Small fabrication shops weld short runs of brackets and frames on steel tables, and skilled welders are hard to find. They need a six-axis collaborative robot arm that carries a MIG torch. Two people set it on a table, and the welder leads it by hand and stores points at the torch, in gloves. The shop owns the arm and pays for its repairs, so a failed joint must come out on site with hand tools.

The table must not be drilled. It carries welding current, which must not return through the arm's earth. Spatter, dust and splashes are normal. People work alongside, so contact forces must satisfy ISO/TS 15066. The stop circuit needs two channels, and the arm must not drop when power fails.

The torch has a 33 mm insulated body with a 4 mm keyway, weighs 0.6 kg and trails a 33 mm hose pack. Fixed stands offer four M8 threads and two 8 mm dowels on a 132 mm circle. Tools follow ISO 9409-1-50-4-M6.

The maker is a machine builder with hand assembly. It cannot heat-treat aluminium itself.

| Need | Target or limit |
|---|---|
| Payload at the flange, tools included | 5 kg |
| Reach, base axis to last wrist axis | 922 mm |
| Speed of every axis | 180°/s |
| Mass with base and tools, without hose pack | 35 kg |
| Base on the table, without cable | inside a 330 mm circle |
| Base slip, also on a power cut | none |
| Repeatability | ±0.1 mm |
| Hand push at grip or torch holder | 200 N, no lasting bend |
| Sealing | IP54 |
| Supply | 48 V DC, 260 W mean |
| Volume | 1,500 a year |
| Selling price, without torch | under €12,000 |

**Design reasoning**

The worst pose is the arm level at full reach. With the wrist cranked, the flange stands 820 + 143 = 963 mm out, where five kilos load the shoulder with 5 × 9.81 × 0.963 = 47 N m. I estimate the arm's own weight at another 65, so J2 must hold about 110 N m without end. The elbow sees 26 N m from the payload and roughly 20 from what hangs on it. Those figures size the large joints; the wrist must hold either 5 kg at its flange or the lighter torch far out.

**One joint, made in two sizes**

Motors in the base with belts up the arm would lighten the links, but a belt change would open several of them. The owner pays for repairs, so I put a complete module in each joint: reducer, motor, brake, encoders and drive board in line. Six tailored sizes would save weight, yet need six sets of tooling and spares. I use two: large for J1 to J3, small for J4 to J6. The elbow is oversized, and I accept that.

Planetary gears bring backlash to the torch tip, so I take strain wave reducers of 100:1 with crossed roller bearings. 180°/s is 30 rpm, so the motors run at 3,000 rpm. The large motor gives 1.7 × 100 × 0.72 = 122 N m, which I rate at 120; the reducer allows 140 as a mean. Peak is limited to 150 N m. The small joint is rated at 10 N m by its reducer, with 28 N m peak.

- J1 carries no gravity torque. It only accelerates the arm, and the base will limit that.
- J2 needs about 110 N m of its 120, J3 about 45.
- J4 with 5 kg at the flange has a lever of 143 mm: 7 N m, plus about 2 for the wrist. The real tools weigh about 2 kg at some 320 mm: 6.3 N m, plus the same 2.
- J5 needs about 6 N m with those tools, J6 about 1.

The spring-applied brakes hold 2 × 100 = 200 N m on J2 and J3 and 0.32 × 100 = 32 on the small joints, so the arm stays up without power. J1's is weaker, for the sake of the base. When the arm drives the gear back, J2's brake can tilt J1's bearing with 200 / 0.72 = 278 N m. For a crossed roller bearing that counts as 2 × 278 / 0.088 = 6.3 kN, to be confirmed against the supplier's rating before release.

Twelve M4 screws on a 102 mm circle fix each large output. At 4 N m each clamps about 5 kN, so friction carries 12 × 5,000 × 0.15 × 0.051 = 459 N m, more than the brake can apply.

**Housings without outside flanges**

Outside flanges would catch spatter and hands. Instead the module is screwed to its neighbour first; then its T-shaped housing slides over it and is screwed from the cap end, with ten M4 or six M3. Four cap screws open the joint for service.

The housings are 117 and 80 mm across. Milling them from solid would turn most of the block into chips, against the price aim. At 4,500 of each size a year a gravity die pays, and I judge a pressure die too costly. They are A356, with walls down to about 3 mm, and 1.5 mm round the seal at the large joint's seam. Heat treatment goes out, so it comes before milling, and any distortion of the fits is cut away. The foot is cast the same way; the elbow needs a sand core for its curved inside. The caps are moulded in PC-ABS.

The links are plain 6061 tubes. The upper arm is 90 mm outside and 80 mm inside. Five kilos bend it so that the flange sinks about 0.1 mm, steady enough to calibrate out. Its ends are bonded to turned flanges and locked by six radial M4 each, under silicone collars. Those bonds are not meant for field repair; the joints on either side are.

Inside the module, the gear plate centres the front motor bearing on the circular spline, because the wave generator sits rigidly on the shaft. Two magnetic rings are read by one reader. At 20 bits the output ring resolves 0.006 mm at full reach. I detect collisions from motor current; torque sensors would be finer, but six of them work against the price.

**What the table lets the base do**

Pins in a welding table's holes would hold better, but plain tables have none. I choose three switchable magnets of 1,800 N, 118 mm from the axis. Against tipping, one magnet on a 177 mm lever gives 319 N m, only 15% over the 200 / 0.72 = 278 that J2's brake can put on the base. That counts on clean, thick steel; with spatter under a magnet the arm could topple onto someone. So a sensor in each magnet must keep the drives off until it grips fully; this adds wires to the base, which must be insulated from the magnets. When J2's brake stops an upright arm, the arm also pushes sideways at the shoulder, 230 mm above the table. That may use up the 15%, so tipping must be worked out with that push and tested before release; if the base lifts, it needs stronger magnets.

Twist is the trouble. Friction gives 3 × 1,800 × 0.18 × 0.118 = 115 N m, less than J1's peak. Pushing the magnets out to the 330 mm circle would give only about 134. So on this base J1 is set to 60 N m. With about 9 kg m² of arm it then needs 3.14 × 9 / 60 = 0.5 s to stop from full speed, and a normal stop brakes along that ramp before the brakes close.

On a power cut the J1 brake bites at once. One like J2's could put 278 N m on the base, and I estimate a skid of up to 22° with the arm out. So J1's has weaker springs: 0.4 N m puts 0.4 × 100 / 0.72 = 56 N m on the base, within the 60 of a normal stop. The arm runs on further. With 44 J in the arm and some 12 in the rotor, it takes (0.72 × 44 + 12) / 40 = 1.1 rad, or 63°, to stop from full speed, and that arc must be kept clear; how, with people alongside, is still to be agreed with the buyer. On a wall this brake would let the arm swing down, so a fixed stand must be upright.

This makes a third kind of spare module, which would let J2 sink. J1's dowel therefore stands 7.5° round from the place it has in the other large joints, and neither module seats in the other's place.

Folded steel plates join the magnets to an aluminium disc. A 1 mm phenolic sheet and bushes round the screws isolate the disc, so table current finds no way to earth. The foot's own four M8 screw holes and two 8 mm dowel holes, on a 132 mm circle, fit a fixed stand.

**Wires inside, hose outside**

Power, bus and stop wires run through hollow shafts, 18 mm in the large joints and 8 mm in the small. At a 12 A fuse the arm needs AWG16; the wrist has its own 5 A fuse and two AWG22 wires to a pole. One stop channel feeds the brakes and enables the gate drivers. The other supplies those drivers and holds a second switch in each brake's return. Either alone removes the torque.

A 33 mm hose pack cannot pass an 18 mm bore. It runs outside in ties, with 1,060 mm free from the forearm to the torch. With the wrist axes wound far round I expect it to bend on about 50 mm, so it is a wearing part. Its maker must say whether wire still feeds there; if not, the controller must limit the wrist's turns.

**The welder's end**

A grip with ten keys sits between robot and torch holder and repeats the ISO 9409-1-50-4-M6 tool face, four M6 on a 50 mm circle, at its far end. The keys stand 0.4 mm proud on switches with 0.7 mm travel, so a flat hand does not work them. Whether a gloved finger works just one, at 12 mm pitch, must be tried; if not, they must grow. A turned core carries the load and the plastic shells only clothe it. A 200 N push at the torch holder stresses the core to about 18 MPa. In most poses that push also exceeds the wrist's 28 N m peak, so a joint gives way first. The torch is clamped in a milled aluminium bracket, and a 4 mm pin in its keyway sets its angle.

Modules are built and tested on the bench. Then base, foot, J1, J2, upper arm, forearm and wrist go together in turn. Each board is plugged in as its joint closes, and caps and tools come last.

**Against the brief**

Not yet in the model that follows are the magnet sensors and the safety-rated limits on speed and push, which hold up its release.

- Payload: not shown yet. At the flange J2 needs 112 of its 120 N m and J4 9 of its 10, and the arm's own weight is an estimate. It must be worked out piece by piece, and the arm lightened if it is too much. J4 holds 5 kg only to about 25 mm beyond it, and about 2.5 kg at 190 mm. The pull of the hose pack is to be tested.
- Reach: met, 425 + 395 + 102 = 922 mm.
- Speed: 180°/s on every drive; to be tested under load. J1 accelerates slowly on the magnets.
- Mass: met on estimate, 22 + 5.6 + 2 = 29.6 kg of 35, about 15 for each of two people.
- Footprint: met, 291 mm of 330 across the magnets' outer corners and plates.
- Base slip: missed. On clean steel the base bears 115 N m of twist, against 60 in a normal stop and 56 on a power cut. But spatter under a magnet can take that grip away, and without the sensors nothing keeps the drives off. It has to be worked out what they must read on dirty or thin steel, how they act on both stop channels and how their wires are insulated. After a slip, points must be checked; fast work belongs on a fixed stand.
- Hand push: the grip's core holds it by calculation: 18 MPa, even tripled at a screw hole, is far under the 240 at which 6061-T6 yields. It also tilts J6's small bearing with 200 × 0.31 = 62 N m, to be checked against its moment rating, and the whole is to be tested.
- Contact forces: missed at full speed. With the arm out, 0.5 × 9 × 3.14² = 44 J is far too hard a blow for ISO/TS 15066. A slow axis can still squeeze, so near people safety-rated limits in the controller, not in the model yet, must hold down both speed and push; work takes longer. Their values must be found by measuring contact forces before release.
- Repeatability, IP54, insulation from the table and 260 W mean: to be tested.
- Stop and holding without power: two channels and a brake in every joint; to be tested.
- Joint exchange: to be tested. The layout allows it with hand tools, but the wrist's wires pass the 8 mm shafts only without their plugs, so new ones must be crimped on.
- Price and volume: not costed. Parts, and the hours to build 9,000 modules a year by hand, must be reckoned before release. Two joint sizes, die castings, plain tubes and no torque sensors help the price.

design.py (build123d, millimetres) builds the pieces and their assembly, and ends with product, the parts list, where each made piece names the folder of its shop programs. Its other words: bodies: what moves as one, the first standing still; joins: how the copies of a body hold; joints: a tree, each at 0 in the pose drawn; stops: copies that meet at the end of a range; couples: gears, screws, belts and cables; order: each copy with the way it comes from, and how far; show: about six seconds of the product at work; stands: false if it is held, hung or bolted down; mounted: what a wall, door or bench holds; bends: pressed aside as the other moves; yearly: how many are made in a year; spec: the ratings, loads, sizes and flows of such a product; drives: what moves each axis; tools: tool points with their payload; harnesses: wires and cables with their ends, holds and runs, cut to length; tolerances: datums, sizes and fits that matter, by piece. Part 1 of 4:

FILE: design.py
"""Six-axis welding cobot, 5 kg, 922 mm, on a magnetic base, with teaching grip, torch bracket and torch."""

from functools import cache
from math import cos, radians, sin, tan
from types import SimpleNamespace as Sizes

from build123d import *


# ---------------------------------------------------------------- axes
SHOULDER_HEIGHT, UPPER_ARM, FOREARM = 152, 425, 395
J1_POSE, J2_POSE, J3_POSE, J4_POSE, J5_POSE, J6_POSE = -10, 8, -102, -27, -84, -33
SWING, ELBOW_SWING, SPEED, RATIO = 175, 160, 180, 100

# ---------------------------------------------------------------- shop sizes
PITCH = {2: 0.4, 2.5: 0.45, 3: 0.5, 4: 0.7, 5: 0.8, 6: 1, 8: 1.25, 12: 1, 16: 1.5}
TAP_DRILL = {2: 1.6, 2.5: 2.05, 3: 2.5, 4: 3.3, 5: 4.2, 6: 5, 8: 6.8, 12: 11, 16: 14.5}
CLEAR = {2: 2.4, 2.5: 2.9, 3: 3.4, 4: 4.5, 5: 5.5, 6: 6.6, 8: 9}  # ISO 273 medium
HEAD = {2: 3.8, 2.5: 4.5, 3: 5.5, 4: 7, 5: 8.5, 6: 10, 8: 13}  # ISO 4762
KEY = {2: 1.5, 2.5: 2, 3: 2.5, 4: 3, 5: 4, 6: 5, 8: 6}
SUNK = 2.24  # ISO 10642 head over thread diameter
DRAFT, LEAD_IN, CASE_PLAY, PILOT_PLAY, FLANGE_PLAY, BOND_LINE = 1, 0.4, 0.01, 0.04, 0.08, 0.1
SEAM = 0.5  # running gap between two links
EDGE_BREAK = 0.3  # on the castings' faced rims
CAP_TURN = 45  # from the side branch to the first cap screw
BOARD, SPACER, PLATE, GASKET, GASKET_SQUEEZED, GASKET_NOTCH, GATE_FLAT = 1.6, 5, 2, 1.5, 1, 3.2, 0.4
DOWEL, DOWEL_LENGTH, DOWEL_SOCKET, CROSS_PIN = 3, 8, 4, 4
ELBOW_PIN_PRESS = 0.02  # the elbow pins' holes are reamed so much under size
J1_DOWEL_TURN = 7.5  # J1's dowel stands so far round from its place in the other large joints, so that neither module seats in the other's place
MARK, MARK_DEEP, MARK_LONG = 1.5, 0.5, 4  # index notches on both sides of each joint's seam: they meet at the middle of its range, on J4 and J5 a quarter turn before
SEAL_SET, HEAD_SET, CAP_SPIGOT = 0.3, 0.2, 1.5  # a gap seal and a countersunk head lie so far under their face; a cap enters its housing so far
PILOT_HEIGHT, PILOT_DEPTH, CAST_STOCK, CAST_FILLET, BUSH_BRIM = 3, 3.5, 1, 1.5, 1
POST, POST_HEX, POST_ANGLES = 2.5, 4.5, (60, 180, 300)  # M2.5 standoffs under encoder plate and board
AIR_GAP, POST_SHIM, RING_SHIM = 0.5, (3, 6, 1), 0.5  # encoders; the shims that set it, under the standoffs (DIN 988) and under the motor's ring
BEARING_SHIM, BEARING_SHIM_GRADES, END_FLOAT = 0.3, (0.2, 0.9), 0.1  # behind the wave washer, which lies flat when the motor shaft has lifted so far
GROOVE = {0.8: (1.2, 0.6), 1.5: (2.1, 1.15)}  # O-ring cord: width and depth of its face groove
MOTOR_LEAD_ANGLE, BRAKE_LEAD_ANGLE, READER_LEAD_ANGLE = 210, 150, 270
NOTCH_ANGLES = Sizes(motor=MOTOR_LEAD_ANGLE - 7, brake=BRAKE_LEAD_ANGLE + 7, reader=READER_LEAD_ANGLE)  # where leads pass the rim of a drive board
MOTOR_PINS, READER_PINS = ["V", "U", "W"], ["+3V3", "GND", "SCK", "MISO", "CS_MOTOR", "CS_OUTPUT"]
POWER_PINS, WRIST_PINS, CAN_PINS, STOP_PINS = ["GND", "+48V"], ["GND", "GND", "+48V", "+48V"], ["CANH", "CANL", "SCREEN"], ["GATE_FEED", "PERMIT"]
BUS_PINS = CAN_PINS + STOP_PINS
SUPPLY_AMPS, WRIST_AMPS = 12, 5  # fuses
SOCKET_PINS, GRIP_PINS = ["A", "B", "IN1", "IN0", "+24V", "OUT1", "OUT0", "GND"], ["+24V", "GND", "A", "B"]

# ---------------------------------------------------------------- joints: z runs from the output face to the cap, +x is the side branch
LARGE = Sizes(
    name="Large", d=117, length=140, branch_z=74, branch=64, blend=5, rim_z=134.5, skirt_marks=(0, 180), branch_marks=(90, 180),
    ring_bore=94, cap_wall=1.8, cap_circle=106, cap_screw=2.5, cap_screw_length=10, boss=7.2,
    skirt=111, room=108.6, ledge_top=63, branch_bore=86, ledge_hole=4.8, seat_d=16,
    screw=4, screws=12, circle=102, pilot=90, screw_length=35, thread_depth=10.5, ledge_screw_length=18,
    flange=6, flange_hole=4.4, hub_d=52, hub_top=15, tube_d=22, neck=20, tube_bore=18, press=0.05, keeper=3, keeper_length=14,
    gap_seal=(110, 114, 4), inner_seal=(40, 47, 4), cam_hub_bore=36, hat_ring=(90, 1.5), spline_ring=(66, 1.5),
    gear_d=110, hat_bore=86, hat_top=9, race_d=88, race_bore=68, race_top=27, roller=4,  # size 25 hat gear
    cup_d=63, spline_d=85, spline_fit=0.025, spline_z=28, spline_top=38, gear_circle=77, gear_screws=16, gear_screw_length=25,
    cam_web=5, cam_screw=3, cam_screw_length=10, shaft_z=36, shaft_bore=23,
    seal=(35, 42, 4), front=(35, 47, 7), rear=(30, 42, 7), washer=0.6, washer_free=2, fits=(0.007, 0.007),  # bearings 6807 and 6806, clearance C3, on k5
    plate_top=50, lug_z=44, lug_top=52, case_flange_top=56, star=94, lug=9, lug_circle=100, lug_root=4.2,
    case_d=92, case_pilot=90, case_floor=80, case_top=90, case_screw_length=10, lead_hole=7, lead_circle=74,
    stator_d=85, stator_bore=54, stack_z=55, stack=20, end_turn=4, yoke=4, slots=18, poles=16, rotor_bore=38, magnet=3,
    brake_d=66, brake_top=106, brake_bore=36, brake_circle=58, brake_screw=3, brake_screw_length=25, lining=2,
    drive_d=29, flats=27, drive_top=98, tail_d=26, track_d=44, inner_track_d=30, reader_d=52, reader_z=110, reader_top=113,
    post_circle=82, board_d=102, grommet=(4, 12, 15), clip=(4, 7, 9), plug_way=(19, 46.5, 16), pad=(30, 14, -6, 31.4),
)
SMALL = Sizes(
    name="Small", d=80, length=102, branch_z=52, branch=50, blend=8, rim_z=98, skirt_marks=(180,), branch_marks=(90,),
    ring_bore=65, cap_wall=1, cap_circle=71.6, cap_screw=2, cap_screw_length=8, boss=5.6,
    skirt=74, room=71, ledge_top=44.5, branch_bore=51, ledge_hole=3.6, seat_d=12,
    screw=3, screws=8, circle=64, pilot=54, screw_length=25, thread_depth=7, ledge_screw_length=14,
    flange=4.5, flange_hole=3.4, hub_d=31.5, hub_top=12, tube_d=11, neck=10, tube_bore=8, press=0.03, keeper=2.5, keeper_length=12,
    gap_seal=(72, 76, 3), inner_seal=(22, 28, 4), cam_hub_bore=20.2, hat_ring=(52, 1.5), spline_ring=(37, 0.8),
    gear_d=70, hat_bore=48, hat_top=7, race_d=54, race_bore=39, race_top=19, roller=2.5,  # size 14 hat gear
    cup_d=36, spline_d=50, spline_fit=0.02, spline_z=20.5, spline_top=26.5, gear_circle=44, gear_screws=8, gear_screw_length=16,
    cam_web=3, cam_screw=2, cam_screw_length=6, shaft_z=25, shaft_bore=12,
    seal=(20, 25, 4), front=(20, 27, 4), rear=(17, 23, 4), washer=0.3, washer_free=1.1, fits=(0.006, 0.005),  # bearings 6704 and 6703, clearance C3, on k5
    plate_top=35, lug_z=30.5, lug_top=36.5, case_flange_top=39.5, star=57, lug=7, lug_circle=64, lug_root=3.2,
    case_d=56, case_pilot=54, case_floor=53, case_top=59, case_screw_length=8, lead_hole=4.5, lead_circle=45,
    stator_d=50, stator_bore=30, stack_z=39, stack=10, end_turn=2.5, yoke=2.5, slots=12, poles=10, rotor_bore=21, magnet=2,
    brake_d=40, brake_top=70, brake_bore=22, brake_circle=34, brake_screw=2.5, brake_screw_length=16, lining=1.5,
    drive_d=16.5, flats=15, drive_top=65, tail_d=14.5, track_d=27, inner_track_d=17, reader_d=36, reader_z=73.5, reader_top=76,
    post_circle=47, board_d=67, grommet=(3.5, 8, 10.5), clip=(3.5, 6, 8), plug_way=None, pad=(18, 6, -4.5, 21.5),
)

# ---------------------------------------------------------------- magnetic base and foot
BASE_TURN, BASE_TOP, DISC_D, DISC = -22.5, 78, 174, 12
SPARE_CIRCLE, SPARE_START = 160, 35
SIDE_X, SIDE_SHEET, SIDE_BEND, SIDE_LOW, SIDE_HIGH, EAR_ANGLE = 73, 4, 4, 4, 56, 30
WINDOW, WINDOW_HIGH, WINDOW_Z = 52, 27, 32
SHELF, SHELF_X, SHELF_HOLE, SHELF_BORE, EAR_BORE = 88, 38, (48, 28), 8.8, 5.8
INSULATOR, INSULATOR_RIM, BUSH, BUSH_COLLAR = 1, 3, (6.2, 8, 3.5), (15, 2)  # bush: bore, diameter, length
SHELF_TOP = BASE_TOP - DISC - INSULATOR
MAGNET_R, MAGNET_DEEP, MAGNET_WIDE, MAGNET_HIGH, MAGNET_HOLES, MAGNET_HOLE_Z = 118, 46, 64, 45, 32, 13
LID_WIDE, LID_HIGH, STEM_D, HANDLE_Z, HANDLE_LONG, HANDLE_THICK = 50, 13, 7, 75, 48, 14
LID_RIM, LID_PANEL, LID_SCREWS, HANDLE_HUB, HANDLE_PLUG = 2, 0.4, (33, 37), 5, 7
FOOT_D, FOOT_SKIRT, FOOT_CONE_TOP, FOOT_PAD, FOOT_CIRCLE, POCKET_R, POCKET_FLARE = 149, 18, 65, 22, 132, 8.4, 48
FOOT_HIGH = SHOULDER_HEIGHT - LARGE.branch_z
FOOT_WALL, FOOT_ROOF, FOOT_DOWEL, FOOT_DOWEL_ANGLE, EARTH_R = 8, 62, 8, 33, 38
FOOT_BORE, COLUMN_R, COLUMN_D = 60, 85, 64
GLAND_Z, GLAND_X, GLAND_SEAT, SUPPLY_D = 12, 73, 20, 8.2

# ---------------------------------------------------------------- links
TUBE_D, COLLAR_D, COLLAR_BAND, COLLAR_HIGH, COLLAR_WALL = 90, 119, 14, 25, 3.5
TUBE_BORE, TUBE_SEAT, TUBE_FLANGE, LAP, COLLAR_STRETCH = 80, 81, 8, 24, 2.3
SPIGOT_BORE, LAP_SCREW_Z, LAP_SCREW_LENGTH = 68, 8, 10
ARM_LAP_ANGLES, WRIST_LAP_ANGLES, ELBOW_PIN_ANGLES = range(30, 360, 60), [11.25 + 45 * k for k in range(8)], (90, 270)
UPPER_SPAN = UPPER_ARM - 2 * LARGE.branch
BEND_REACH, BEND_WAIST = 77, 0.03
FORE_BORE, FORE_SEAT, BEND_WALLS = 73, 74, (16, 15, 13, 10, 7, 6, 6, 7, 8)
FORE_SPAN = FOREARM - BEND_REACH - SMALL.branch

# ---------------------------------------------------------------- tool end: z runs outward from the J6 output face
TOOL_BASE, LIGHT_TOP, TOOL_BODY_TOP, TOOL_FACE, TOOL_D, PORT_Z = 10, 16, 41, 48, 77, 25
ISO_BOSS, ISO_CIRCLE, ISO_RECESS, ISO_PIN, ISO_DEPTH = 63, 50, 31.5, 6, 6  # ISO 9409-1-50-4-M6
TOOL_SPIGOT, TOOL_ROOM, TOOL_ROOF, TOOL_CIRCLE, TOOL_FLOOR, TOOL_BOARD_D, TOOL_POSTS = 72, 57, 34, 66, 7, 50, 40
TOOL_PAD = (7, 12, -9.5, 0)  # wide, high, x, y
LIGHT_SLOT, PORT_FLAT, PORT_SEAT, PLUG_OUT, PLUG_TAIL, PLUG_TURN = 8, 36.5, 17, 24, 24, 25

# ---------------------------------------------------------------- grip, bracket, torch: z runs outward from the tool flange
GRIP_LINE = [(40.2, -6.5), (40.2, 9), (26.2, 22), (34.1, 49), (36, 114.9)]  # radius, z
GRIP_BLENDS, SHELL_DRAFT, SHELL_GAP = (12, 14, 100), 0.6, 0.2
RIB, RIB_WIDE, FRONT_RIBS, BACK_RIBS = 1.5, 26, (110.5,), (24, 53, 82, 110.5)  # saddles that bear on the core's flats
GRIP_END, END_D, END_THICK, GRIP_FACE, PANEL_Y = 115, 73, 17, 137, 28.7
GRIP_WALL, CORE_D, CORE_FLATS, CORE_FLANGE, CORE_CIRCLE, CORE_SEAT, END_RECESS, FLATS_Z, GRIP_SCREWS = 2.5, 32, 28, 7.5, 20, 4, 8, 17, (24, 110.5)
SCOOP_ANGLE, SCOOP_R, SCOOP_Z, SCOOP_LONG, SCOOP_DEEP = 52, 34.2, 78, 56, 0.8
KEY_ROWS, KEY_PITCH, KEY_SIZE, BAR_KEY, BAR_SWEEP, KEY_PLAY, KEY_PROUD, KEY_TRAVEL, SWITCH_HIGH = (57, 72, 84, 98), 12, 9.5, (15.5, 13), 7, 0.25, 0.4, 0.7, 2.5
SLIT_Z, SLIT, LEAD_Z, LEAD_D, LEAD_HOLE = 35, (13, 1.8), 1, 4.5, 7
KEY_BOARD = (40, 30, 107)  # wide, from, to
MAT_SHEET, MAT_RIM, MAT_MARGIN, MAT_HOLE, MAT_SQUEEZE, LENS_BRIM, LENS_BACK = 1, 1.2, 1.3, 2.1, 0.6, 0.7, 1.2
SEAM_GROOVE, SEAM_TONGUE, SEAM_STRIP = (1.1, 2.2), (0.8, 1), (1, 2)  # wide and high; the tongue squeezes the strip to 1.4
NECK_GASKET, END_GASKET, END_WELL = (ISO_BOSS, 78, 3), (48, 69.5, 2), (70, 1)  # bore, diameter, thickness; the end gasket's well
BRACKET_WIDE, BRACKET_THICK, BRACKET_HEEL, CRANK_X, CRANK_BEND, CLAMP_Z, CLAMP_HIGH = 48, 19, 24, 104, 12, 97, 30
TORCH_X, TORCH_D, CLAMP_DEEP, CLAMP_NOSE, CLAMP_GAP, CLAMP_SCREWS, CLAMP_SEAT, CLAMP_WELL = 141, 33, 24, 26, 1, 39, 8, 7.4
BRACKET_EDGE = 1
TORCH_PIN_Z, TORCH_PIN_OUT = 23, 3  # a pin in the bracket's seat enters the torch's keyway
BOOT_D, BOOT, BOOT_BORE, BOOT_FLOOR = 35.8, 30, 28, 16
BARREL_D, BARREL, NECK_D, NECK, NECK_BEND, NECK_ANGLE, NECK_END, NOZZLE_D, NOZZLE = 43, 30, 19, 18, 55, 48, 70, 21, 88
KNURL, KNURL_TEETH, GRUB_ANGLE, GRUB_Z = (37, 50), 36, 23, 7.5
HOSE_D, TIE_WIDE, TIE_THICK, TIE_HEAD, FORE_TIE_X, ARM_TIE_Z = 33, 3.6, 1.2, 5, 309, 31
# The hose pack in each tie: its distance from the link's axis, its angle round the link, its slant to the link, and the way that slant lies
FORE_HOSE, FORE_HOSE_ROUND, FORE_HOSE_SLANT, FORE_HOSE_TURN = 57, 73, 51, 20
ARM_HOSE, ARM_HOSE_ROUND, ARM_HOSE_SLANT, ARM_HOSE_TURN = 70, 24, 33, -25


# ================================================================ modelling helpers
def polar(r, angle):
    return r * cos(radians(angle)), r * sin(radians(angle))


def ring_of(circle, count, start=0):
    return [polar(circle / 2, start + 360 * k / count) for k in range(count)]


def up(z):
    return Pos(0, 0, z)


def down(z):
    return Pos(0, 0, z) * Rot(180, 0, 0)


def flipped(spots):
    return [(x, -y) for x, y in spots]


def corners(outline):
    """(radius, z) of an outline given as (diameter, z) or (diameter, z, chamfer)."""
    plain, points = [Vector(p[0] / 2, p[1]) for p in outline], []
    for k, (p, here) in enumerate(zip(outline, plain)):
        sides = (plain[k - 1], plain[(k + 1) % len(plain)])
        points += [here + (side - here).normalized() * p[2] for side in sides] if len(p) > 2 else [here]
    return [(p.X, p.Y) for p in points]


def half_section(outline):
    with BuildSketch(Plane.XZ) as section:
        Polygon(*corners(outline), align=None)
    return section.sketch


def sleeve(bore, d, z0, z1):
    return [(bore, z0), (d, z0), (d, z1), (bore, z1)]


def rod(d, z0, z1, mode=Mode.ADD):
    with Locations((0, 0, (z0 + z1) / 2)):
        Cylinder(d / 2, abs(z1 - z0), mode=mode)


def holes(face, spots, d, depth, through=True, bore=None, sink=0, ream=False):
    """Holes that go into a face against its z. bore: a counterbore's diameter and depth; sink: a countersink's diameter."""
    return Sizes(face=face, spots=spots, d=d, depth=depth, through=through, bore=bore, sink=sink or ream * (d + 0.6), ream=ream, thread=0)


def tapped(face, spots, size, depth, through=False, run_out=3):
    drilled = depth if through else depth + run_out * PITCH[size]
    return Sizes(face=face, spots=spots, d=TAP_DRILL[size], depth=drilled, through=through, bore=None, sink=0, ream=False, thread=size, thread_depth=depth)


def radial(frame, angle, r, z):
    return frame * Rot(0, 0, angle) * Pos(r, 0, z) * Rot(0, 90, 0)


def drill(*patterns):
    for p in patterns:
        mouth = (p.thread, p.thread_depth) if p.thread else p.bore
        with Locations(p.face), Locations(*p.spots):
            if mouth:
                rod(mouth[0], -mouth[1], 0, Mode.SUBTRACT)
            if not (p.thread and p.through):
                rod(p.d, -p.depth, 0, Mode.SUBTRACT)
            if p.sink:
                Cone(p.d / 2 - LEAD_IN, p.sink / 2, (p.sink - p.d) / 2 + LEAD_IN, align=(Align.CENTER, Align.CENTER, Align.MAX), mode=Mode.SUBTRACT)


def drafted(sketch, height, angle):
    with BuildPart() as body:
        extrude(sketch, height, dir=(0, 0, 1))
        draft([f for f in body.faces() if abs(f.normal_at().Z) < 0.5], Plane.XY, angle)
    return body.part


def turned(outline, *patterns):
    with BuildPart() as piece:
        revolve(half_section(outline), Axis.Z)
        drill(*patterns)
    return piece.part


def face_groove(bore, cord):
    """The groove of an O-ring, under z = 0."""
    wide, deep = GROOVE[cord]
    return turned(sleeve(bore + cord - wide, bore + cord + wide, -deep, 0))


# ================================================================ the face that every joint output is screwed to
def output_spots(j):
    return ring_of(j.circle, j.screws, -90 / j.screws)


def dowel_spot(j, turn=0):
    return [polar(j.circle / 2, 90 / j.screws + turn)]


def keeper_spots(j):
    return ring_of(j.circle, 2, 90 + 90 / j.screws)


def mating_holes(j, face, through=0, turn=0):
    return [tapped(face, output_spots(j), j.screw, through or j.thread_depth, bool(through)),
            holes(face, dowel_spot(j, turn), DOWEL, DOWEL_LENGTH - PILOT_HEIGHT, through=False, ream=True)]


def index_notches(face, d, *angles):
    return holes(face, [polar((d + MARK) / 2 - MARK_DEEP, a) for a in angles], MARK, MARK_LONG)


def pilot_recess(j):
    return [(0, -PILOT_DEPTH), (j.pilot, -PILOT_DEPTH), (j.pilot, -LEAD_IN), (j.pilot + 2 * LEAD_IN, 0), (0, 0)]


def branch_face(j):
    return Pos(j.branch, 0, j.branch_z) * Rot(0, 90, 0)


def lug_spots(j):
    return ring_of(j.lug_circle, j.screws, 45 - 540 / j.screws)


def case_spots(j):
    return lug_spots(j)[::j.screws // 2]


def ledge_spots(j):
    return [p for p in lug_spots(j) if p not in case_spots(j)]


def seat_spots(j):
    scale = (j.room - j.seat_d - 1) / j.lug_circle
    return [(x * scale, y * scale) for x, y in ledge_spots(j)]


def cap_spots(j):
    return ring_of(j.cap_circle, 4, CAP_TURN)


def gear_spots(j):
    return ring_of(j.gear_circle, j.gear_screws, 45)


def cam_spots(j):
    return ring_of((j.front[0] + j.shaft_bore) / 2, 4, 45)


def brake_spots(j):
    return ring_of(j.brake_circle, 3)


def post_spots(j):
    return [polar(j.post_circle / 2, a) for a in POST_ANGLES]


def reader_spots(j):
    return ring_of(j.reader_d - 6, 2, 20)


# ================================================================ housings and caps
def room_plan(j):
    """The room behind the cap, with the four bosses of the cap screws."""
    across = j.room + 2 * (j.rim_z - j.ledge_top) * tan(radians(DRAFT))
    with BuildSketch() as plan:
        Circle(across / 2)
        with PolarLocations(j.cap_circle / 2 + 5, 4, CAP_TURN):
            SlotCenterToCenter(10, j.boss, mode=Mode.SUBTRACT)
        offset(amount=-3)
        offset(amount=3)
    return plan.sketch


def branch_d(j):
    return j.d - 0.4


def housing_skin(j, stock=0):
    with BuildPart() as skin:
        with Locations(Rot(0, 0, 180)):
            rod(j.d, SEAM - stock, j.rim_z + stock)
        with Locations(branch_face(j)):
            rod(branch_d(j), -j.branch, stock)
        fillet(skin.edges().filter_by(GeomType.BSPLINE), j.blend)
    return skin.part


def housing_room(j):
    with BuildPart() as room:
        add(down(j.rim_z + CAST_STOCK) * drafted(room_plan(j), j.rim_z - j.ledge_top, DRAFT))
        fillet(room.edges().group_by(Axis.Z)[0], CAST_FILLET)
    return room.part


def web_z(j):
    return (j.case_flange_top + j.ledge_top) / 2


def branch_way(j, beyond=0):
    """The bore of the side branch. A web carries the ledge across it, with stock on both faces, so that every lug of the module bears."""
    rise, middle = j.branch * tan(radians(DRAFT)), web_z(j)
    half = (j.ledge_top - j.case_flange_top) / 2 + CAST_STOCK
    with BuildPart() as way:
        with Locations(branch_face(j) * up(-j.branch)):
            Cone(j.branch_bore / 2 - rise, j.branch_bore / 2 + rise * beyond / j.branch, j.branch + beyond, align=(Align.CENTER, Align.CENTER, Align.MIN))
        with BuildSketch(Plane.XZ):
            Polygon((0, middle - half - rise), (j.branch, middle - half), (j.branch, middle + half), (0, middle + half + rise), align=None)
        extrude(amount=j.d / 2, both=True, mode=Mode.SUBTRACT)
    return way.part


def housing_holes(j):
    under, thick = down(j.case_flange_top), j.ledge_top - j.case_flange_top + CAST_STOCK
    return Sizes(front=[holes(under, flipped(ledge_spots(j)), j.ledge_hole, thick), holes(under, flipped(case_spots(j)), HEAD[j.keeper] + 0.7, thick)],
                 cap=[tapped(up(j.rim_z), cap_spots(j), j.cap_screw, 6.5)], branch=mating_holes(j, branch_face(j)))


def index_marks(j):
    return [index_notches(down(SEAM), j.d, *j.skirt_marks), index_notches(branch_face(j), branch_d(j), *j.branch_marks)]


def gap_seat_z(j):
    return SEAM + SEAL_SET + j.gap_seal[2]


def make_housing(j):
    seat = j.gap_seal[1]
    with BuildPart() as housing:
        add(housing_skin(j))
        add(housing_room(j), mode=Mode.SUBTRACT)
        add(branch_way(j), mode=Mode.SUBTRACT)
        revolve(half_section([(0, SEAM), (seat + 2 * SEAL_SET, SEAM), (seat, SEAM + SEAL_SET), (seat, gap_seat_z(j)), (j.skirt, gap_seat_z(j)), (j.skirt, j.case_flange_top),
                              (j.case_d, j.case_flange_top, LEAD_IN), (j.case_d, j.ledge_top + 2), (0, j.ledge_top + 2)]), Axis.Z, mode=Mode.SUBTRACT)
        with Locations(*seat_spots(j)):
            rod(j.seat_d, j.ledge_top, j.ledge_top + 3, Mode.SUBTRACT)
        add(branch_face(j) * turned(pilot_recess(j)), mode=Mode.SUBTRACT)
        sets = housing_holes(j)
        drill(*sets.front, *sets.cap, *sets.branch, *index_marks(j))
    return housing.part


def cap_levels(j):
    """Underside of the cover's brim, its top, and the face of the ring."""
    return j.rim_z + GASKET_SQUEEZED, j.rim_z + GASKET_SQUEEZED + j.cap_wall, j.length - 0.2


def cap_spigot_d(j):
    """It centres the cap between the four bosses, and the gasket on the cap"""
    return j.cap_circle - j.boss - 0.8


def gasket_size(j):
    return cap_spigot_d(j) + 0.2, j.d - 2.2


def cover_outline(j):
    low, brim, _ = cap_levels(j)
    inside, spigot, nose = j.ring_bore - 2 * j.cap_wall - 1, cap_spigot_d(j), j.rim_z - CAP_SPIGOT
    return [(0, j.length - j.cap_wall - 0.2), (inside - 0.4, j.length - j.cap_wall - 0.2), (inside, low), (spigot - 2, low), (spigot - 1.9, nose), (spigot - 0.1, nose, 0.3), (spigot, low),
            (j.d - 2.4, low), (j.d - 2.5, brim), (j.ring_bore - 0.3, brim), (j.ring_bore - 0.5, j.length, 0.3), (0, j.length)]


def make_cover(j):
    """Its +x points to a cap screw: the gate lies there, over a notch of the gasket."""
    with BuildPart() as cover:
        revolve(half_section(cover_outline(j)), Axis.Z)
        split(bisect_by=Plane.YZ.offset(cover.part.bounding_box().max.X - GATE_FLAT), keep=Keep.BOTTOM)  # room for the gate's vestige
        with BuildSketch(Plane.XY.offset(j.rim_z)):  # feet in the gasket's notches take the screws' force
            with PolarLocations(j.cap_circle / 2 + CLEAR[j.cap_screw] / 2 + 0.1, 4):
                Rectangle(4, GASKET_NOTCH - 0.6, align=(Align.MIN, Align.CENTER))
            Circle(j.d / 2 - 1.7, mode=Mode.INTERSECT)
        extrude(amount=GASKET_SQUEEZED)
        drill(holes(up(cap_levels(j)[1]), ring_of(j.cap_circle, 4), CLEAR[j.cap_screw], j.cap_wall))
    return cover.part


def cap_screw_z(j):
    return cap_levels(j)[2] - 0.1


def cap_ring_outline(j):
    _, brim, face = cap_levels(j)
    return [(j.ring_bore + 0.1, brim), (j.d - 2.1, brim), (j.d - 1.9, j.rim_z), (j.d, j.rim_z), (j.d - 0.3, face), (j.ring_bore, face)]


def make_cap_ring(j):
    _, brim, face = cap_levels(j)
    with BuildPart() as ring:
        revolve(half_section(cap_ring_outline(j)), Axis.Z)
        fillet(ring.edges().filter_by(GeomType.CIRCLE).group_by(Axis.Z)[-1].sort_by(SortBy.RADIUS)[-1], j.cap_wall + 0.2)
        drill(holes(up(face), cap_spots(j), CLEAR[j.cap_screw], face - brim, sink=SUNK * j.cap_screw + 0.2))
    return ring.part


def make_gasket(j):
    bore, d = gasket_size(j)
    with BuildPart() as gasket:
        with BuildSketch():
            Circle(d / 2)
            Circle(bore / 2, mode=Mode.SUBTRACT)
            with PolarLocations(j.cap_circle / 2 + 3, 4, CAP_TURN):
                SlotCenterToCenter(6, GASKET_NOTCH, mode=Mode.SUBTRACT)
        extrude(amount=GASKET)
    return gasket.part


# ================================================================ joint module, made pieces
def inner_seal_levels(j):
    return j.hub_top + 1, j.hub_top + 1 + j.inner_seal[2]


def output_flange_outline(j):
    """The gap seal's lip runs on its rim. Its hub holds the cable tube, and the seal that keeps the grease out of the hollow shaft."""
    rim, dish, seat, (floor, top) = j.gap_seal[0], j.flange - 2.5, j.inner_seal[1], inner_seal_levels(j)
    return [(j.tube_bore, dish, 1), (j.pilot - 8, dish, 1), (j.pilot - 8, -PILOT_HEIGHT), (j.pilot - FLANGE_PLAY, -PILOT_HEIGHT, LEAD_IN), (j.pilot - FLANGE_PLAY, 0),
            (rim, 0), (rim, j.flange, 0.6), (j.hat_bore - PILOT_PLAY, j.flange), (j.hat_bore - PILOT_PLAY, j.flange + 1.5, LEAD_IN), (j.hub_d, j.flange + 1.5),
            (j.hub_d, top, LEAD_IN), (seat, top, LEAD_IN), (seat, floor), (seat - 3, floor), (seat - 3, j.hub_top),
            (j.tube_d, j.hub_top, LEAD_IN), (j.tube_d, j.flange), (j.tube_bore, j.flange)]


def output_flange_holes(j, turn=0):
    return [holes(down(0), flipped(output_spots(j)), j.flange_hole, j.flange), holes(down(0), flipped(dowel_spot(j, turn)), DOWEL + 0.2, j.flange),
            holes(down(0), flipped(keeper_spots(j)), CLEAR[j.keeper], j.flange, sink=SUNK * j.keeper + 0.4)]


def make_output_flange(j, turn=0):
    with BuildPart() as flange:
        revolve(half_section(output_flange_outline(j)), Axis.Z)
        add(up(j.flange) * face_groove(*j.hat_ring), mode=Mode.SUBTRACT)
        drill(*output_flange_holes(j, turn))
    return flange.part


def track_levels(j):
    """Underside of the output encoder ring, and the face of both rings."""
    return j.brake_top + 0.5, j.reader_z - AIR_GAP


def shaft_top(j):
    return track_levels(j)[0] - 1


def cable_tube_outline(j):
    """The output encoder ring stops on the shoulder of its neck."""
    top, slim, neck, shoulder = j.reader_top + PLATE + 1, j.tube_d - PILOT_PLAY, j.neck - PILOT_PLAY / 2, track_levels(j)[0]
    return [(j.tube_bore, j.flange), (j.tube_d + j.press, j.flange, LEAD_IN), (j.tube_d + j.press, j.hub_top), (slim, j.hub_top + 1), (slim, shoulder), (neck, shoulder),
            (neck, top, 0.3), (j.tube_bore, top)]


def make_cable_tube(j):
    return turned(cable_tube_outline(j))


def star_plan(j):
    """A flange of lugs: the output screws and their key pass between them."""
    with BuildSketch() as plan:
        Circle(j.star / 2)
        with PolarLocations(j.lug_circle / 2 - 5, j.screws, 45 - 540 / j.screws):
            SlotCenterToCenter(10, j.lug)
        offset(amount=j.lug_root)
        offset(amount=-j.lug_root)
    return plan.sketch


def star_d(j):
    return j.lug_circle + j.lug + 0.6


def between_lugs(j):
    with BuildSketch() as gaps:
        Circle(star_d(j))
        add(star_plan(j), mode=Mode.SUBTRACT)
    return gaps.sketch


def gear_plate_outline(j):
    """Its lip is a light press on the circular spline's h6 rim, so the front bearing's seat has no play to the teeth."""
    lip, seat = j.spline_top - PILOT_HEIGHT, j.spline_d - j.spline_fit
    return [(j.seal[1], j.spline_top, LEAD_IN), (seat, j.spline_top), (seat, lip, LEAD_IN), (j.case_d, lip, LEAD_IN), (j.case_d, j.lug_z), (star_d(j), j.lug_z),
            (star_d(j), j.lug_top), (j.case_pilot, j.lug_top, 0.3), (j.case_pilot, j.plate_top), (j.front[1], j.plate_top, 0.3),
            (j.front[1], j.plate_top - j.front[2]), (j.seal[1], j.plate_top - j.front[2])]


def gear_screw_z(j):
    return j.plate_top - j.screw - 0.5


def gear_plate_holes(j):
    thick = j.lug_top - j.lug_z
    return [holes(up(j.plate_top), gear_spots(j), CLEAR[j.screw], j.plate_top - j.spline_top, bore=(HEAD[j.screw] + 1, j.plate_top - gear_screw_z(j))),
            tapped(up(j.lug_top), ledge_spots(j), j.screw, thick, True), tapped(up(j.lug_top), case_spots(j), j.keeper, thick, True)]


def make_gear_plate(j):
    with BuildPart() as plate:
        revolve(half_section(gear_plate_outline(j)), Axis.Z)
        extrude(up(j.lug_z) * between_lugs(j), j.lug_top - j.lug_z, mode=Mode.SUBTRACT)
        add(down(j.spline_top) * face_groove(*j.spline_ring), mode=Mode.SUBTRACT)
        drill(*gear_plate_holes(j))
    return plate.part


def washer_top(j):
    return j.case_floor + j.rear[2] + j.washer + END_FLOAT


def motor_case_outline(j):
    nose, stack_top, seat_top = j.plate_top + 0.2, j.stack_z + j.stack, washer_top(j) + BEARING_SHIM
    return [(j.rear[1] - 3, seat_top), (j.rear[1], seat_top), (j.rear[1], j.case_floor, 0.3), (j.stator_d - 2, j.case_floor), (j.stator_d - 2, stack_top),
            (j.stator_d + BOND_LINE, stack_top), (j.stator_d + BOND_LINE, nose, LEAD_IN), (j.case_pilot - CASE_PLAY, nose, LEAD_IN), (j.case_pilot - CASE_PLAY, j.lug_top), (star_d(j), j.lug_top),
            (star_d(j), j.case_flange_top), (j.case_d - FLANGE_PLAY, j.case_flange_top), (j.case_d - FLANGE_PLAY, j.case_top, 0.8), (j.rear[1] - 3, j.case_top)]


def motor_case_holes(j):
    flange, thick, wall = up(j.case_flange_top), j.case_flange_top - j.lug_top, j.case_top - j.case_floor
    return [holes(flange, ledge_spots(j), CLEAR[j.screw], thick), holes(flange, case_spots(j), CLEAR[j.keeper], thick),
            holes(up(j.case_top), [polar(j.lead_circle / 2, MOTOR_LEAD_ANGLE)], j.lead_hole, wall + 1.5, through=False),
            tapped(up(j.case_top), brake_spots(j), j.brake_screw, wall, True), tapped(up(j.case_top), post_spots(j), POST, 7.2)]


def make_motor_case(j):
    with BuildPart() as case:
        revolve(half_section(motor_case_outline(j)), Axis.Z)
        extrude(up(j.lug_top) * between_lugs(j), j.case_flange_top - j.lug_top, mode=Mode.SUBTRACT)
        drill(*motor_case_holes(j))
    return case.part


def journals(j):
    return j.front[0] + j.fits[0], j.rear[0] + j.fits[1]


def motor_shaft_outline(j, grind=0):
    front, rear, seat, collar, journal_top = *journals(j), j.rotor_bore - PILOT_PLAY, j.rotor_bore + 3, j.case_floor + j.rear[2] + 0.5
    return [(j.shaft_bore, j.shaft_z), (front + grind, j.shaft_z, 0.3 + grind / 2), (front + grind, j.plate_top), (front + 2, j.plate_top), (front + 2, j.stack_z - 2), (collar, j.stack_z - 2),
            (collar, j.stack_z), (seat, j.stack_z), (seat, j.case_floor - 2, LEAD_IN), (rear + 2, j.case_floor - 2), (rear + 2, j.case_floor), (rear + grind, j.case_floor),
            (rear + grind, journal_top), (j.drive_d, journal_top + 1), (j.drive_d, j.drive_top, 0.3), (j.tail_d - PILOT_PLAY, j.drive_top),
            (j.tail_d - PILOT_PLAY, shaft_top(j), 0.3), (j.shaft_bore, shaft_top(j))]


def motor_shaft_holes(j):
    return [tapped(down(j.shaft_z), cam_spots(j), j.cam_screw, 2 * j.cam_screw)]


def make_motor_shaft(j):
    with BuildPart() as shaft:
        revolve(half_section(motor_shaft_outline(j)), Axis.Z)
        with BuildSketch(Plane.XY.offset(j.case_top)):  # two flats drive the brake disc
            with GridLocations(1, j.flats + 4, 1, 2):
                Rectangle(j.drive_d, 4)
        extrude(amount=j.drive_top - j.case_top, mode=Mode.SUBTRACT)
        drill(*motor_shaft_holes(j))
    return shaft.part


def bush_seat(j):
    return j.neck + 4


def encoder_plate_holes(j):
    return [holes(up(PLATE), reader_spots(j), CLEAR[2], PLATE, sink=SUNK * 2), holes(down(0), [(0, 0)], bush_seat(j), PLATE, ream=True)]


def encoder_plate_plan(j):
    with BuildSketch() as plan:
        Circle(j.case_d / 2 - 0.5)
        Circle(bush_seat(j) / 2 - 0.5, mode=Mode.SUBTRACT)
        with Locations(*post_spots(j)):
            Circle(CLEAR[POST] / 2, mode=Mode.SUBTRACT)
        for angle in (MOTOR_LEAD_ANGLE, BRAKE_LEAD_ANGLE, READER_LEAD_ANGLE):
            with Locations(Rot(0, 0, angle) * Pos(j.lead_circle / 2 + 10, 0)):
                SlotCenterToCenter(20, j.lead_hole + 3, mode=Mode.SUBTRACT)
    return plan.sketch


def make_encoder_plate(j):
    with BuildPart() as plate:
        extrude(encoder_plate_plan(j), PLATE)
        drill(*encoder_plate_holes(j))
    return plate.part


def bush_sizes(j):
    return j.neck + 0.03 + 2 * j.press, bush_seat(j) + 2 * j.press, bush_seat(j) + 2


def tube_bush_outline(j):
    """Its brim is caught between plate and reader. Pressed in, it runs on the tube's neck with 0.05 of play, and centres plate and reader before their standoffs are tightened."""
    bore, seat, brim = bush_sizes(j)
    return [(bore, -BUSH_BRIM), (brim, -BUSH_BRIM), (brim, 0), (seat, 0), (seat, PLATE, 0.3), (bore, PLATE)]


def make_tube_bush(j):
    return turned(tube_bush_outline(j))


def board_z(j):
    return j.reader_top + PLATE + SPACER


def rim_r(j):
    """Where leads pass the board's rim."""
    return j.board_d / 2 - 2


def drive_board_plan(j):
    with BuildSketch() as plan:
        Circle(j.board_d / 2)
        with PolarLocations(j.cap_circle / 2 + 2, 4, CAP_TURN):
            Circle(j.boss / 2 + 3.2, mode=Mode.SUBTRACT)
        with Locations(*[polar(j.board_d / 2 + 0.5, a) for a in vars(NOTCH_ANGLES).values()]):
            Circle(4, mode=Mode.SUBTRACT)
        Circle(j.grommet[1] / 2, mode=Mode.SUBTRACT)
        with Locations((rim_r(j), 0)):
            Circle(j.clip[1] / 2, mode=Mode.SUBTRACT)
            Rectangle(4, j.clip[1] - 0.6, align=(Align.MIN, Align.CENTER), mode=Mode.SUBTRACT)
        if j.plug_way:  # an XT30 plug passes here with the board screwed down; its wires then slide along the rim into the edge grommet's slot
            angle, floor, wide = j.plug_way
            with Locations(Rot(0, 0, angle) * Pos(floor, 0)):
                RectangleRounded(10, wide, 2, align=(Align.MIN, Align.CENTER), mode=Mode.SUBTRACT)
        with Locations(*post_spots(j)):
            Circle(CLEAR[POST] / 2, mode=Mode.SUBTRACT)
    return plan.sketch


def make_drive_board(j):
    with BuildPart() as board:
        extrude(drive_board_plan(j), BOARD)
    return board.part


# ================================================================ joint module, bought pieces
def make_flexspline(j):
    cup = j.cup_d - 1.2
    return turned([(j.hat_bore, j.flange, LEAD_IN), (j.gear_d, j.flange), (j.gear_d, j.hat_top), (j.cup_d, j.hat_top), (j.cup_d, j.spline_top - 0.5), (cup, j.spline_top - 0.5),
                   (cup, j.hat_top - 0.6), (j.hat_bore, j.hat_top - 0.6)],
                  holes(up(j.hat_top), output_spots(j), CLEAR[j.screw], j.hat_top), holes(up(j.hat_top), keeper_spots(j), CLEAR[j.keeper], j.hat_top))


def raceway(j, d):
    z = (j.hat_top + j.race_top) / 2
    return [(d, z - j.roller), (d + 2 * j.roller, z), (d, z + j.roller)]


def outer_ring_threads(j):
    return tapped(down(j.hat_top), flipped(keeper_spots(j)), j.keeper, 7)


def make_roller_outer_ring(j):
    return turned([(j.race_d, j.hat_top), (j.gear_d, j.hat_top), (j.gear_d, j.race_top, LEAD_IN), (j.race_d, j.race_top), *raceway(j, j.race_d)[::-1]],
                  holes(up(j.race_top), output_spots(j), CLEAR[j.screw], j.race_top), outer_ring_threads(j))


def inner_ring_threads(j):
    return tapped(up(j.spline_z), gear_spots(j), j.screw, j.thread_depth)


def make_roller_inner_ring(j):
    d, low = j.race_d - 0.06, j.hat_top + 1
    return turned([(j.race_bore, low), (d, low), *raceway(j, d), (d, j.spline_z), (j.race_bore, j.spline_z)], inner_ring_threads(j))


def make_circular_spline(j):
    return turned([(j.cup_d + 0.2, j.spline_z), (j.spline_d, j.spline_z), (j.spline_d, j.spline_top, LEAD_IN), (j.cup_d + 0.2, j.spline_top)],
                  holes(up(j.spline_top), gear_spots(j), CLEAR[j.screw], j.spline_top))


def make_wave_generator(j):
    """Its K6 seat is a light press on the journal that also carries the front bearing."""
    d, top, web, seat = j.cup_d - 1.4, j.spline_top - 0.5, j.shaft_z - j.cam_web, j.front[0]
    hub, nose = j.inner_seal[0], j.hub_top + 0.5  # the inner seal runs on this ground hub
    with BuildPart() as cam:
        revolve(half_section([(j.shaft_bore, web), (j.cam_hub_bore, web), (j.cam_hub_bore, nose), (hub, nose, LEAD_IN), (hub, j.spline_z),
                              (d, j.spline_z), (d, top), (seat, top), (seat, j.shaft_z), (j.shaft_bore, j.shaft_z)]), Axis.Z)
        for z in (j.spline_z, top - 1):  # the gap between the rings of its thin ball bearing
            revolve(half_section(sleeve(0.8 * d, d - 2, z, z + 1)), Axis.Z, mode=Mode.SUBTRACT)
        drill(holes(up(j.shaft_z), cam_spots(j), CLEAR[j.cam_screw], j.cam_web))
    return cam.part


def coil_plan(j):
    """One slot after another, between the teeth."""
    with BuildSketch() as plan:
        Circle(j.stator_d / 2 - j.yoke)
        Circle(j.stator_bore / 2 + 1.2, mode=Mode.SUBTRACT)
        with PolarLocations(j.stator_d / 4, j.slots):
            Rectangle(j.stator_d / 2, j.yoke + 0.5, mode=Mode.SUBTRACT)
    return plan.sketch


def make_stator(j):
    with BuildPart() as stator:
        with BuildSketch(Plane.XY.offset(j.stack_z)):
            Circle(j.stator_d / 2)
            Circle(j.stator_bore / 2, mode=Mode.SUBTRACT)
            add(coil_plan(j), mode=Mode.SUBTRACT)
            with PolarLocations(j.stator_bore / 2, j.slots, 180 / j.slots):
                Rectangle(4, 1.5, mode=Mode.SUBTRACT)
        extrude(amount=j.stack)
    return stator.part


def make_winding(j):
    with BuildPart() as winding:
        extrude(up(j.stack_z) * coil_plan(j), j.stack)
        for z in (j.stack_z - j.end_turn, j.stack_z + j.stack):
            revolve(half_section(sleeve(j.stator_bore + 2, j.stator_d - 3.5, z, z + j.end_turn)), Axis.Z)
    return winding.part


def make_rotor(j):
    r = j.stator_bore / 2 - 0.5
    with BuildPart() as rotor:
        with BuildSketch(Plane.XY.offset(j.stack_z)):
            Circle(r)
            Circle(j.rotor_bore / 2, mode=Mode.SUBTRACT)
            with PolarLocations(r, j.poles):
                Rectangle(2 * j.magnet, 1.5, mode=Mode.SUBTRACT)
        extrude(amount=j.stack)
    return rotor.part


def make_brake(j):
    low = j.case_top + j.lining
    with BuildPart() as brake:
        revolve(half_section(sleeve(j.brake_bore, j.brake_d, j.case_top, low)), Axis.Z)  # counter plate
        with Locations(*brake_spots(j)):
            rod(j.brake_screw + 2.5, j.case_top, j.brake_top)
        revolve(half_section(sleeve(j.brake_bore, j.brake_d, low + j.lining + 0.4, j.brake_top)), Axis.Z)  # armature and magnet
        revolve(half_section(sleeve(j.brake_d - 2, j.brake_d, low + 2 * j.lining + 0.4, low + 2 * j.lining + 0.7)), Axis.Z, mode=Mode.SUBTRACT)
        drill(holes(up(j.brake_top), brake_spots(j), CLEAR[j.brake_screw], j.brake_top - j.case_top))
    return brake.part


def make_brake_disc(j):
    low = j.case_top + j.lining + 0.2
    with BuildPart() as disc:
        rod(j.brake_circle - j.brake_screw - 3.5, low, low + j.lining)
        rod(j.brake_bore - 1.5, j.case_top + 0.5, j.drive_top - 0.5)
        with BuildSketch(Plane.XY.offset(j.case_top)):
            Circle(j.drive_d / 2 + 0.03)
            Rectangle(j.brake_bore, j.flats + 0.06, mode=Mode.INTERSECT)
        extrude(amount=j.drive_top - j.case_top, mode=Mode.SUBTRACT)
    return disc.part


def ring_shim(j):
    return j.tail_d, j.inner_track_d + 2, RING_SHIM


def make_shim(bore, d, thick):
    return turned(sleeve(bore, d, 0, thick))


def make_motor_encoder_ring(j):
    foot, low, top, recess = j.drive_top + RING_SHIM, j.brake_top + 1, track_levels(j)[1], j.inner_track_d + 1
    return turned([(j.tail_d, foot, 0.3), (recess + 2.5, foot), (recess + 2.5, low), (j.track_d, low), (j.track_d, top), (recess, top), (recess, j.brake_top), (j.tail_d, j.brake_top)])


def make_output_encoder_ring(j):
    return turned(sleeve(j.neck, j.inner_track_d, *track_levels(j)))


def reader_threads(j):
    return tapped(up(j.reader_top), reader_spots(j), 2, j.reader_top - j.reader_z, True)


def make_encoder_reader(j):
    bore, rim, back = j.neck + 2, j.reader_d - 12, j.reader_top - BUSH_BRIM - 0.3
    return turned([(bore, j.reader_z), (j.reader_d, j.reader_z), (j.reader_d, j.reader_top), (rim, j.reader_top), (rim, back), (bore, back)], reader_threads(j))


def make_bearing_inner(bore, d, wide):
    land, crest = bore + (d - bore) / 3, bore + 0.7 * (d - bore)
    return turned([(bore, 0, 0.3), (land, 0), (land, 0.25 * wide), (crest, 0.4 * wide), (crest, 0.6 * wide), (land, 0.75 * wide), (land, wide), (bore, wide, 0.3)])


def make_bearing_outer(bore, d, wide):
    land, crest = bore + (d - bore) / 3 + 0.06, bore + 0.7 * (d - bore) + 0.06
    return turned([(land, 0.3), (crest - 1, 0.3), (crest - 1, 0), (d, 0, 0.3), (d, wide, 0.3), (crest - 1, wide), (crest - 1, wide - 0.3), (land, wide - 0.3),
                   (land, 0.75 * wide), (crest, 0.6 * wide), (crest, 0.4 * wide), (land, 0.25 * wide)])


def make_wave_washer(j):
    return turned(sleeve(j.rear[1] - 3, j.rear[1] - 0.8, 0, j.washer + END_FLOAT))


def bearing_shim(j):
    return j.rear[1] - 4, j.rear[1] - 0.8, BEARING_SHIM


def make_shaft_seal(bore, d, wide):
    """Its lip points to -z."""
    lip, root, case = (bore + share * (d - bore) for share in (0.25, 0.4, 0.7))
    return turned([(bore, 0.5), (lip, 0.5), (root, wide - 1), (case, wide - 1), (case, 0), (d, 0), (d, wide), (bore + 0.8, wide), (bore, 1.2)])


def make_o_ring(bore, cord):
    with BuildPart() as ring:
        Torus((bore + cord) / 2, cord / 2)
    return ring.part


def make_grommet(bore, groove, d, panel):
    return turned([(bore, -1.5), (d, -1.5, 0.8), (d, 0), (groove, 0), (groove, panel), (d, panel), (d, panel + 1.5, 0.8), (bore, panel + 1.5)])


def make_thermal_pad(wide, high, x, y):
    with BuildPart() as pad, Locations((x, y)):
        Box(wide, high, SPACER, align=(Align.CENTER, Align.CENTER, Align.MIN))
    return pad.part


STUD, POST_THREAD = 5, 4.2


def post_length(j):
    return j.reader_top - j.case_top - POST_SHIM[2]


def make_standoff(length):
    with BuildPart() as post:
        with BuildSketch():
            RegularPolygon(POST_HEX / 2, 6, major_radius=False)
        extrude(amount=length)
        rod(POST, -STUD, 0)
        rod(POST, length - POST_THREAD, length, Mode.SUBTRACT)
    return post.part

@cache
def make_cap_screw(d, length):
    with BuildPart() as screw:
        revolve(half_section([(0, -length), (d, -length, 0.12 * d), (d, 0), (HEAD[d], 0), (HEAD[d], d, 0.1 * d), (0, d)]), Axis.Z)
        with BuildSketch(Plane.XY.offset(d)):
            RegularPolygon(KEY[d] / 2, 6, major_radius=False)
        extrude(amount=-0.55 * d, mode=Mode.SUBTRACT)
    return screw.part


@cache
def make_sunk_screw(d, length):
    with BuildPart() as screw:
        revolve(half_section([(0, -length), (d, -length, 0.1 * d), (d, (1 - SUNK) * d / 2), (SUNK * d, 0), (0, 0)]), Axis.Z)
        with BuildSketch():
            RegularPolygon(d / 3, 6, major_radius=False)
        extrude(amount=-0.44 * d, mode=Mode.SUBTRACT)
    return screw.part


def make_tapping_screw(d, length):
    with BuildPart() as screw:
        revolve(half_section([(0, -length), (0.2 * d, -length), (d, 0.8 * d - length), (d, 0), (1.9 * d, 0), (1.9 * d, 0.83 * d, 0.33 * d), (0, 0.83 * d)]), Axis.Z)
        with BuildSketch(Plane.XY.offset(0.4 * d)):
            Rectangle(d, d / 4)
            Rectangle(d / 4, d)
        extrude(amount=d, mode=Mode.SUBTRACT)
    return screw.part


def make_dowel(d, length):
    return turned([(0, 0), (d, 0, d / 10), (d, length, d / 10), (0, length)])


# ================================================================ magnetic base and foot
def magnet_threads():
    return [tapped(Rot(0, 0, a) * Pos(0, -MAGNET_WIDE / 2, MAGNET_HOLE_Z) * Rot(90, 0, 0), ring_of(MAGNET_HOLES, 2), 5, 9) for a in (0, 180)]


def make_magnet():
    with BuildPart() as magnet:
        Box(MAGNET_DEEP, MAGNET_WIDE, MAGNET_HIGH, align=(Align.CENTER, Align.CENTER, Align.MIN))
        chamfer(magnet.edges().filter_by(Axis.Z), 1)
        rod(MAGNET_DEEP - 8, MAGNET_HIGH / 2, MAGNET_HIGH, Mode.SUBTRACT)  # room of the turning magnet
        drill(*magnet_threads(), holes(Pos(MAGNET_DEEP / 2, 0, 20) * Rot(0, 90, 0), ring_of(MAGNET_WIDE - 11, 2, 90), 4, 5, through=False, sink=6))
    return magnet.part


def make_magnet_lid():
    panel = MAGNET_HIGH + LID_HIGH - LID_PANEL
    with BuildPart() as lid:
        with BuildSketch(Plane.XY.offset(MAGNET_HIGH)):
            RectangleRounded(MAGNET_DEEP, LID_WIDE, 2)
            Circle(STEM_D / 2 + 0.03, mode=Mode.SUBTRACT)
        extrude(amount=LID_HIGH)
        chamfer(lid.faces().sort_by(Axis.Z)[-1].outer_wire().edges(), 0.6)
        with BuildSketch(Plane.XY.offset(panel)):
            RectangleRounded(MAGNET_DEEP - 2 * LID_RIM, LID_WIDE - 2 * LID_RIM, 1.5)
        extrude(amount=LID_PANEL, mode=Mode.SUBTRACT)
        with GridLocations(*LID_SCREWS, 2, 2):  # the heads of its four screws, in their wells
            rod(HEAD[3] + 1, panel - 3, panel, Mode.SUBTRACT)
            add(up(panel - 3) * make_cap_screw(3, 5))
    return lid.part


def make_magnet_handle():
    with BuildPart() as handle:
        with Locations((0, 0, HANDLE_Z + HANDLE_THICK / 2)):
            Box(HANDLE_THICK, HANDLE_LONG, HANDLE_THICK)
        fillet(handle.edges(), 3)
        with BuildSketch(*handle.faces().filter_by(Plane.XZ)):  # the seam round each end's plug
            Circle(HANDLE_PLUG / 2)
            Circle(HANDLE_PLUG / 2 - 0.5, mode=Mode.SUBTRACT)
        extrude(amount=-1, mode=Mode.SUBTRACT)
        with Locations(down(HANDLE_Z + 3)):
            Cone(HANDLE_THICK / 2 - 0.5, STEM_D / 2 + 2, HANDLE_HUB + 3, align=(Align.CENTER, Align.CENTER, Align.MIN))
        rod(STEM_D, MAGNET_HIGH - 1, HANDLE_Z)
        rod(MAGNET_DEEP - 8.1, MAGNET_HIGH / 2 + 0.1, MAGNET_HIGH - 0.1)
    return handle.part


def side_half():
    """Half the length of a side plate's outer face, to where the ear's outer face meets it."""
    return (SIDE_X * sin(radians(60)) - MAGNET_WIDE / 2 - SIDE_SHEET) / cos(radians(60))


def ear_length():
    return MAGNET_R + MAGNET_DEEP / 2 - SIDE_X * cos(radians(60)) - side_half() * sin(radians(60))


def shelf_spots():
    return [(SHELF_HOLE[0], side * SHELF_HOLE[1]) for side in (1, -1)]


def make_side_plate():
    top, (dx, dy) = SHELF_TOP, polar(ear_length(), 90 - EAR_ANGLE)
    with BuildPart() as plate:
        with BuildSketch(Plane.XY.offset(SIDE_LOW)):
            with BuildLine():
                FilletPolyline((SIDE_X + dx, -side_half() - dy), (SIDE_X, -side_half()), (SIDE_X, side_half()), (SIDE_X + dx, side_half() + dy), radius=SIDE_BEND)
                offset(amount=SIDE_SHEET, side=Side.LEFT)
            make_face()
        extrude(amount=SIDE_HIGH - SIDE_LOW)
        with BuildSketch(Plane.XZ) as shelf:
            Polygon((SIDE_X - SIDE_SHEET, SIDE_HIGH), (SIDE_X, SIDE_HIGH), (SIDE_X, top), (SHELF_X, top), (SHELF_X, top - SIDE_SHEET), (SIDE_X - SIDE_SHEET, top - SIDE_SHEET), align=None)
            fillet(shelf.vertices().sort_by_distance((SIDE_X, top))[0], SIDE_BEND + SIDE_SHEET)
            fillet(shelf.vertices().sort_by_distance((SIDE_X - SIDE_SHEET, top - SIDE_SHEET))[0], SIDE_BEND)
        extrude(amount=SHELF / 2, both=True)
        with BuildSketch(Plane.YZ.offset(SIDE_X)), Locations((0, WINDOW_Z)):
            SlotOverall(WINDOW, WINDOW_HIGH)
        extrude(amount=-SIDE_SHEET, mode=Mode.SUBTRACT)
        drill(holes(up(top), shelf_spots(), SHELF_BORE, SIDE_SHEET))
        for side in (1, -1):
            ear = Rot(0, 0, 60 * side) * Pos(MAGNET_R, -side * (MAGNET_WIDE / 2 + SIDE_SHEET), MAGNET_HOLE_Z) * Rot(90 * side, 0, 0)
            drill(holes(ear, ring_of(MAGNET_HOLES, 2), EAR_BORE, SIDE_SHEET))
    return plate.part


def insulator_plan():
    """With the bushes on the disc screws it keeps the table's welding current out of the arm's earth wire"""
    deep = SIDE_X - SIDE_SHEET - SIDE_BEND - SHELF_X
    with BuildSketch() as plan:
        with Locations((SHELF_X + deep / 2, 0)):
            RectangleRounded(deep + 2 * INSULATOR_RIM, SHELF + 2 * INSULATOR_RIM, INSULATOR_RIM)
        with Locations(*shelf_spots()):
            Circle(CLEAR[6] / 2, mode=Mode.SUBTRACT)
    return plan.sketch


def make_base_insulator():
    with BuildPart() as insulator:
        extrude(insulator_plan(), INSULATOR)
    return insulator.part


def make_insulating_bush():
    (bore, d, length), (collar, thick) = BUSH, BUSH_COLLAR
    return turned([(bore, -length), (d, -length, 0.3), (d, 0), (collar, 0), (collar, thick), (bore, thick)])


def foot_spots():
    return ring_of(FOOT_CIRCLE, 4, 45)


def foot_dowel_spots():
    return ring_of(FOOT_CIRCLE, 2, FOOT_DOWEL_ANGLE)


def disc_outline():
    """It also closes the foot from below."""
    return [(0, -DISC), (DISC_D, -DISC, 0.5), (DISC_D, 0, 1), (0, 0)]


def disc_holes():
    shelves = [tuple(Vector(p).rotate(Axis.Z, BASE_TURN + J1_POSE + a))[:2] for a in (0, 120, 240) for p in shelf_spots()]
    return [tapped(up(0), foot_spots(), 8, DISC, True), tapped(up(0), shelves, 6, DISC, True), holes(up(0), ring_of(SPARE_CIRCLE, 6, SPARE_START), CLEAR[6], DISC),
            holes(up(0), foot_dowel_spots(), FOOT_DOWEL, FOOT_DOWEL + 0.5, through=False, ream=True)]


def make_adapter_disc():
    return turned(disc_outline(), *disc_holes())


FOOT_FACE = up(FOOT_HIGH) * Rot(0, 0, 15)
GLAND_FACE = Pos(GLAND_X, 0, GLAND_Z) * Rot(0, 90, 0)
FOOT_MARK = index_notches(up(FOOT_HIGH), LARGE.d, -90)


def pocket_plan():
    with BuildSketch() as plan:
        tip, reach = FOOT_CIRCLE / 2 - POCKET_R / sin(radians(POCKET_FLARE)), 36
        Polygon((tip, 0), (tip + reach, -reach * tan(radians(POCKET_FLARE))), (tip + reach, reach * tan(radians(POCKET_FLARE))), align=None)
        fillet(plan.vertices().sort_by(Axis.X)[0], POCKET_R)
    return plan.sketch


def foot_skin(stock=0):
    lean = 2 * tan(radians(1.5))
    with BuildPart() as skin:
        revolve(half_section([(0, -stock), (FOOT_D + lean * stock, -stock), (FOOT_D - lean * FOOT_SKIRT, FOOT_SKIRT), (LARGE.d + lean * (FOOT_HIGH - FOOT_CONE_TOP), FOOT_CONE_TOP),
                              (LARGE.d - lean * stock, FOOT_HIGH + stock), (0, FOOT_HIGH + stock)]), Axis.Z)
    return skin.part


def foot_room():
    with BuildPart() as room:
        revolve(half_section([(0, -3), (FOOT_D - 2 * FOOT_WALL, -3), (FOOT_D - 2 * FOOT_WALL - 2, FOOT_SKIRT), (LARGE.d - 2 * FOOT_WALL, FOOT_ROOF),
                              (FOOT_BORE + 1.5, FOOT_ROOF, 1.5), (FOOT_BORE, FOOT_HIGH + 3), (0, FOOT_HIGH + 3)]), Axis.Z)
        with Locations(up(-3)), PolarLocations(COLUMN_R, 4, 45):  # columns behind the bolt pockets
            Cone(COLUMN_D / 2, COLUMN_D / 2 + 4, FOOT_ROOF + 6, align=(Align.CENTER, Align.CENTER, Align.MIN), mode=Mode.SUBTRACT)
        fillet(room.faces().filter_by(Plane.XY).sort_by(Axis.Z)[1].outer_wire().edges(), CAST_FILLET)
    return room.part
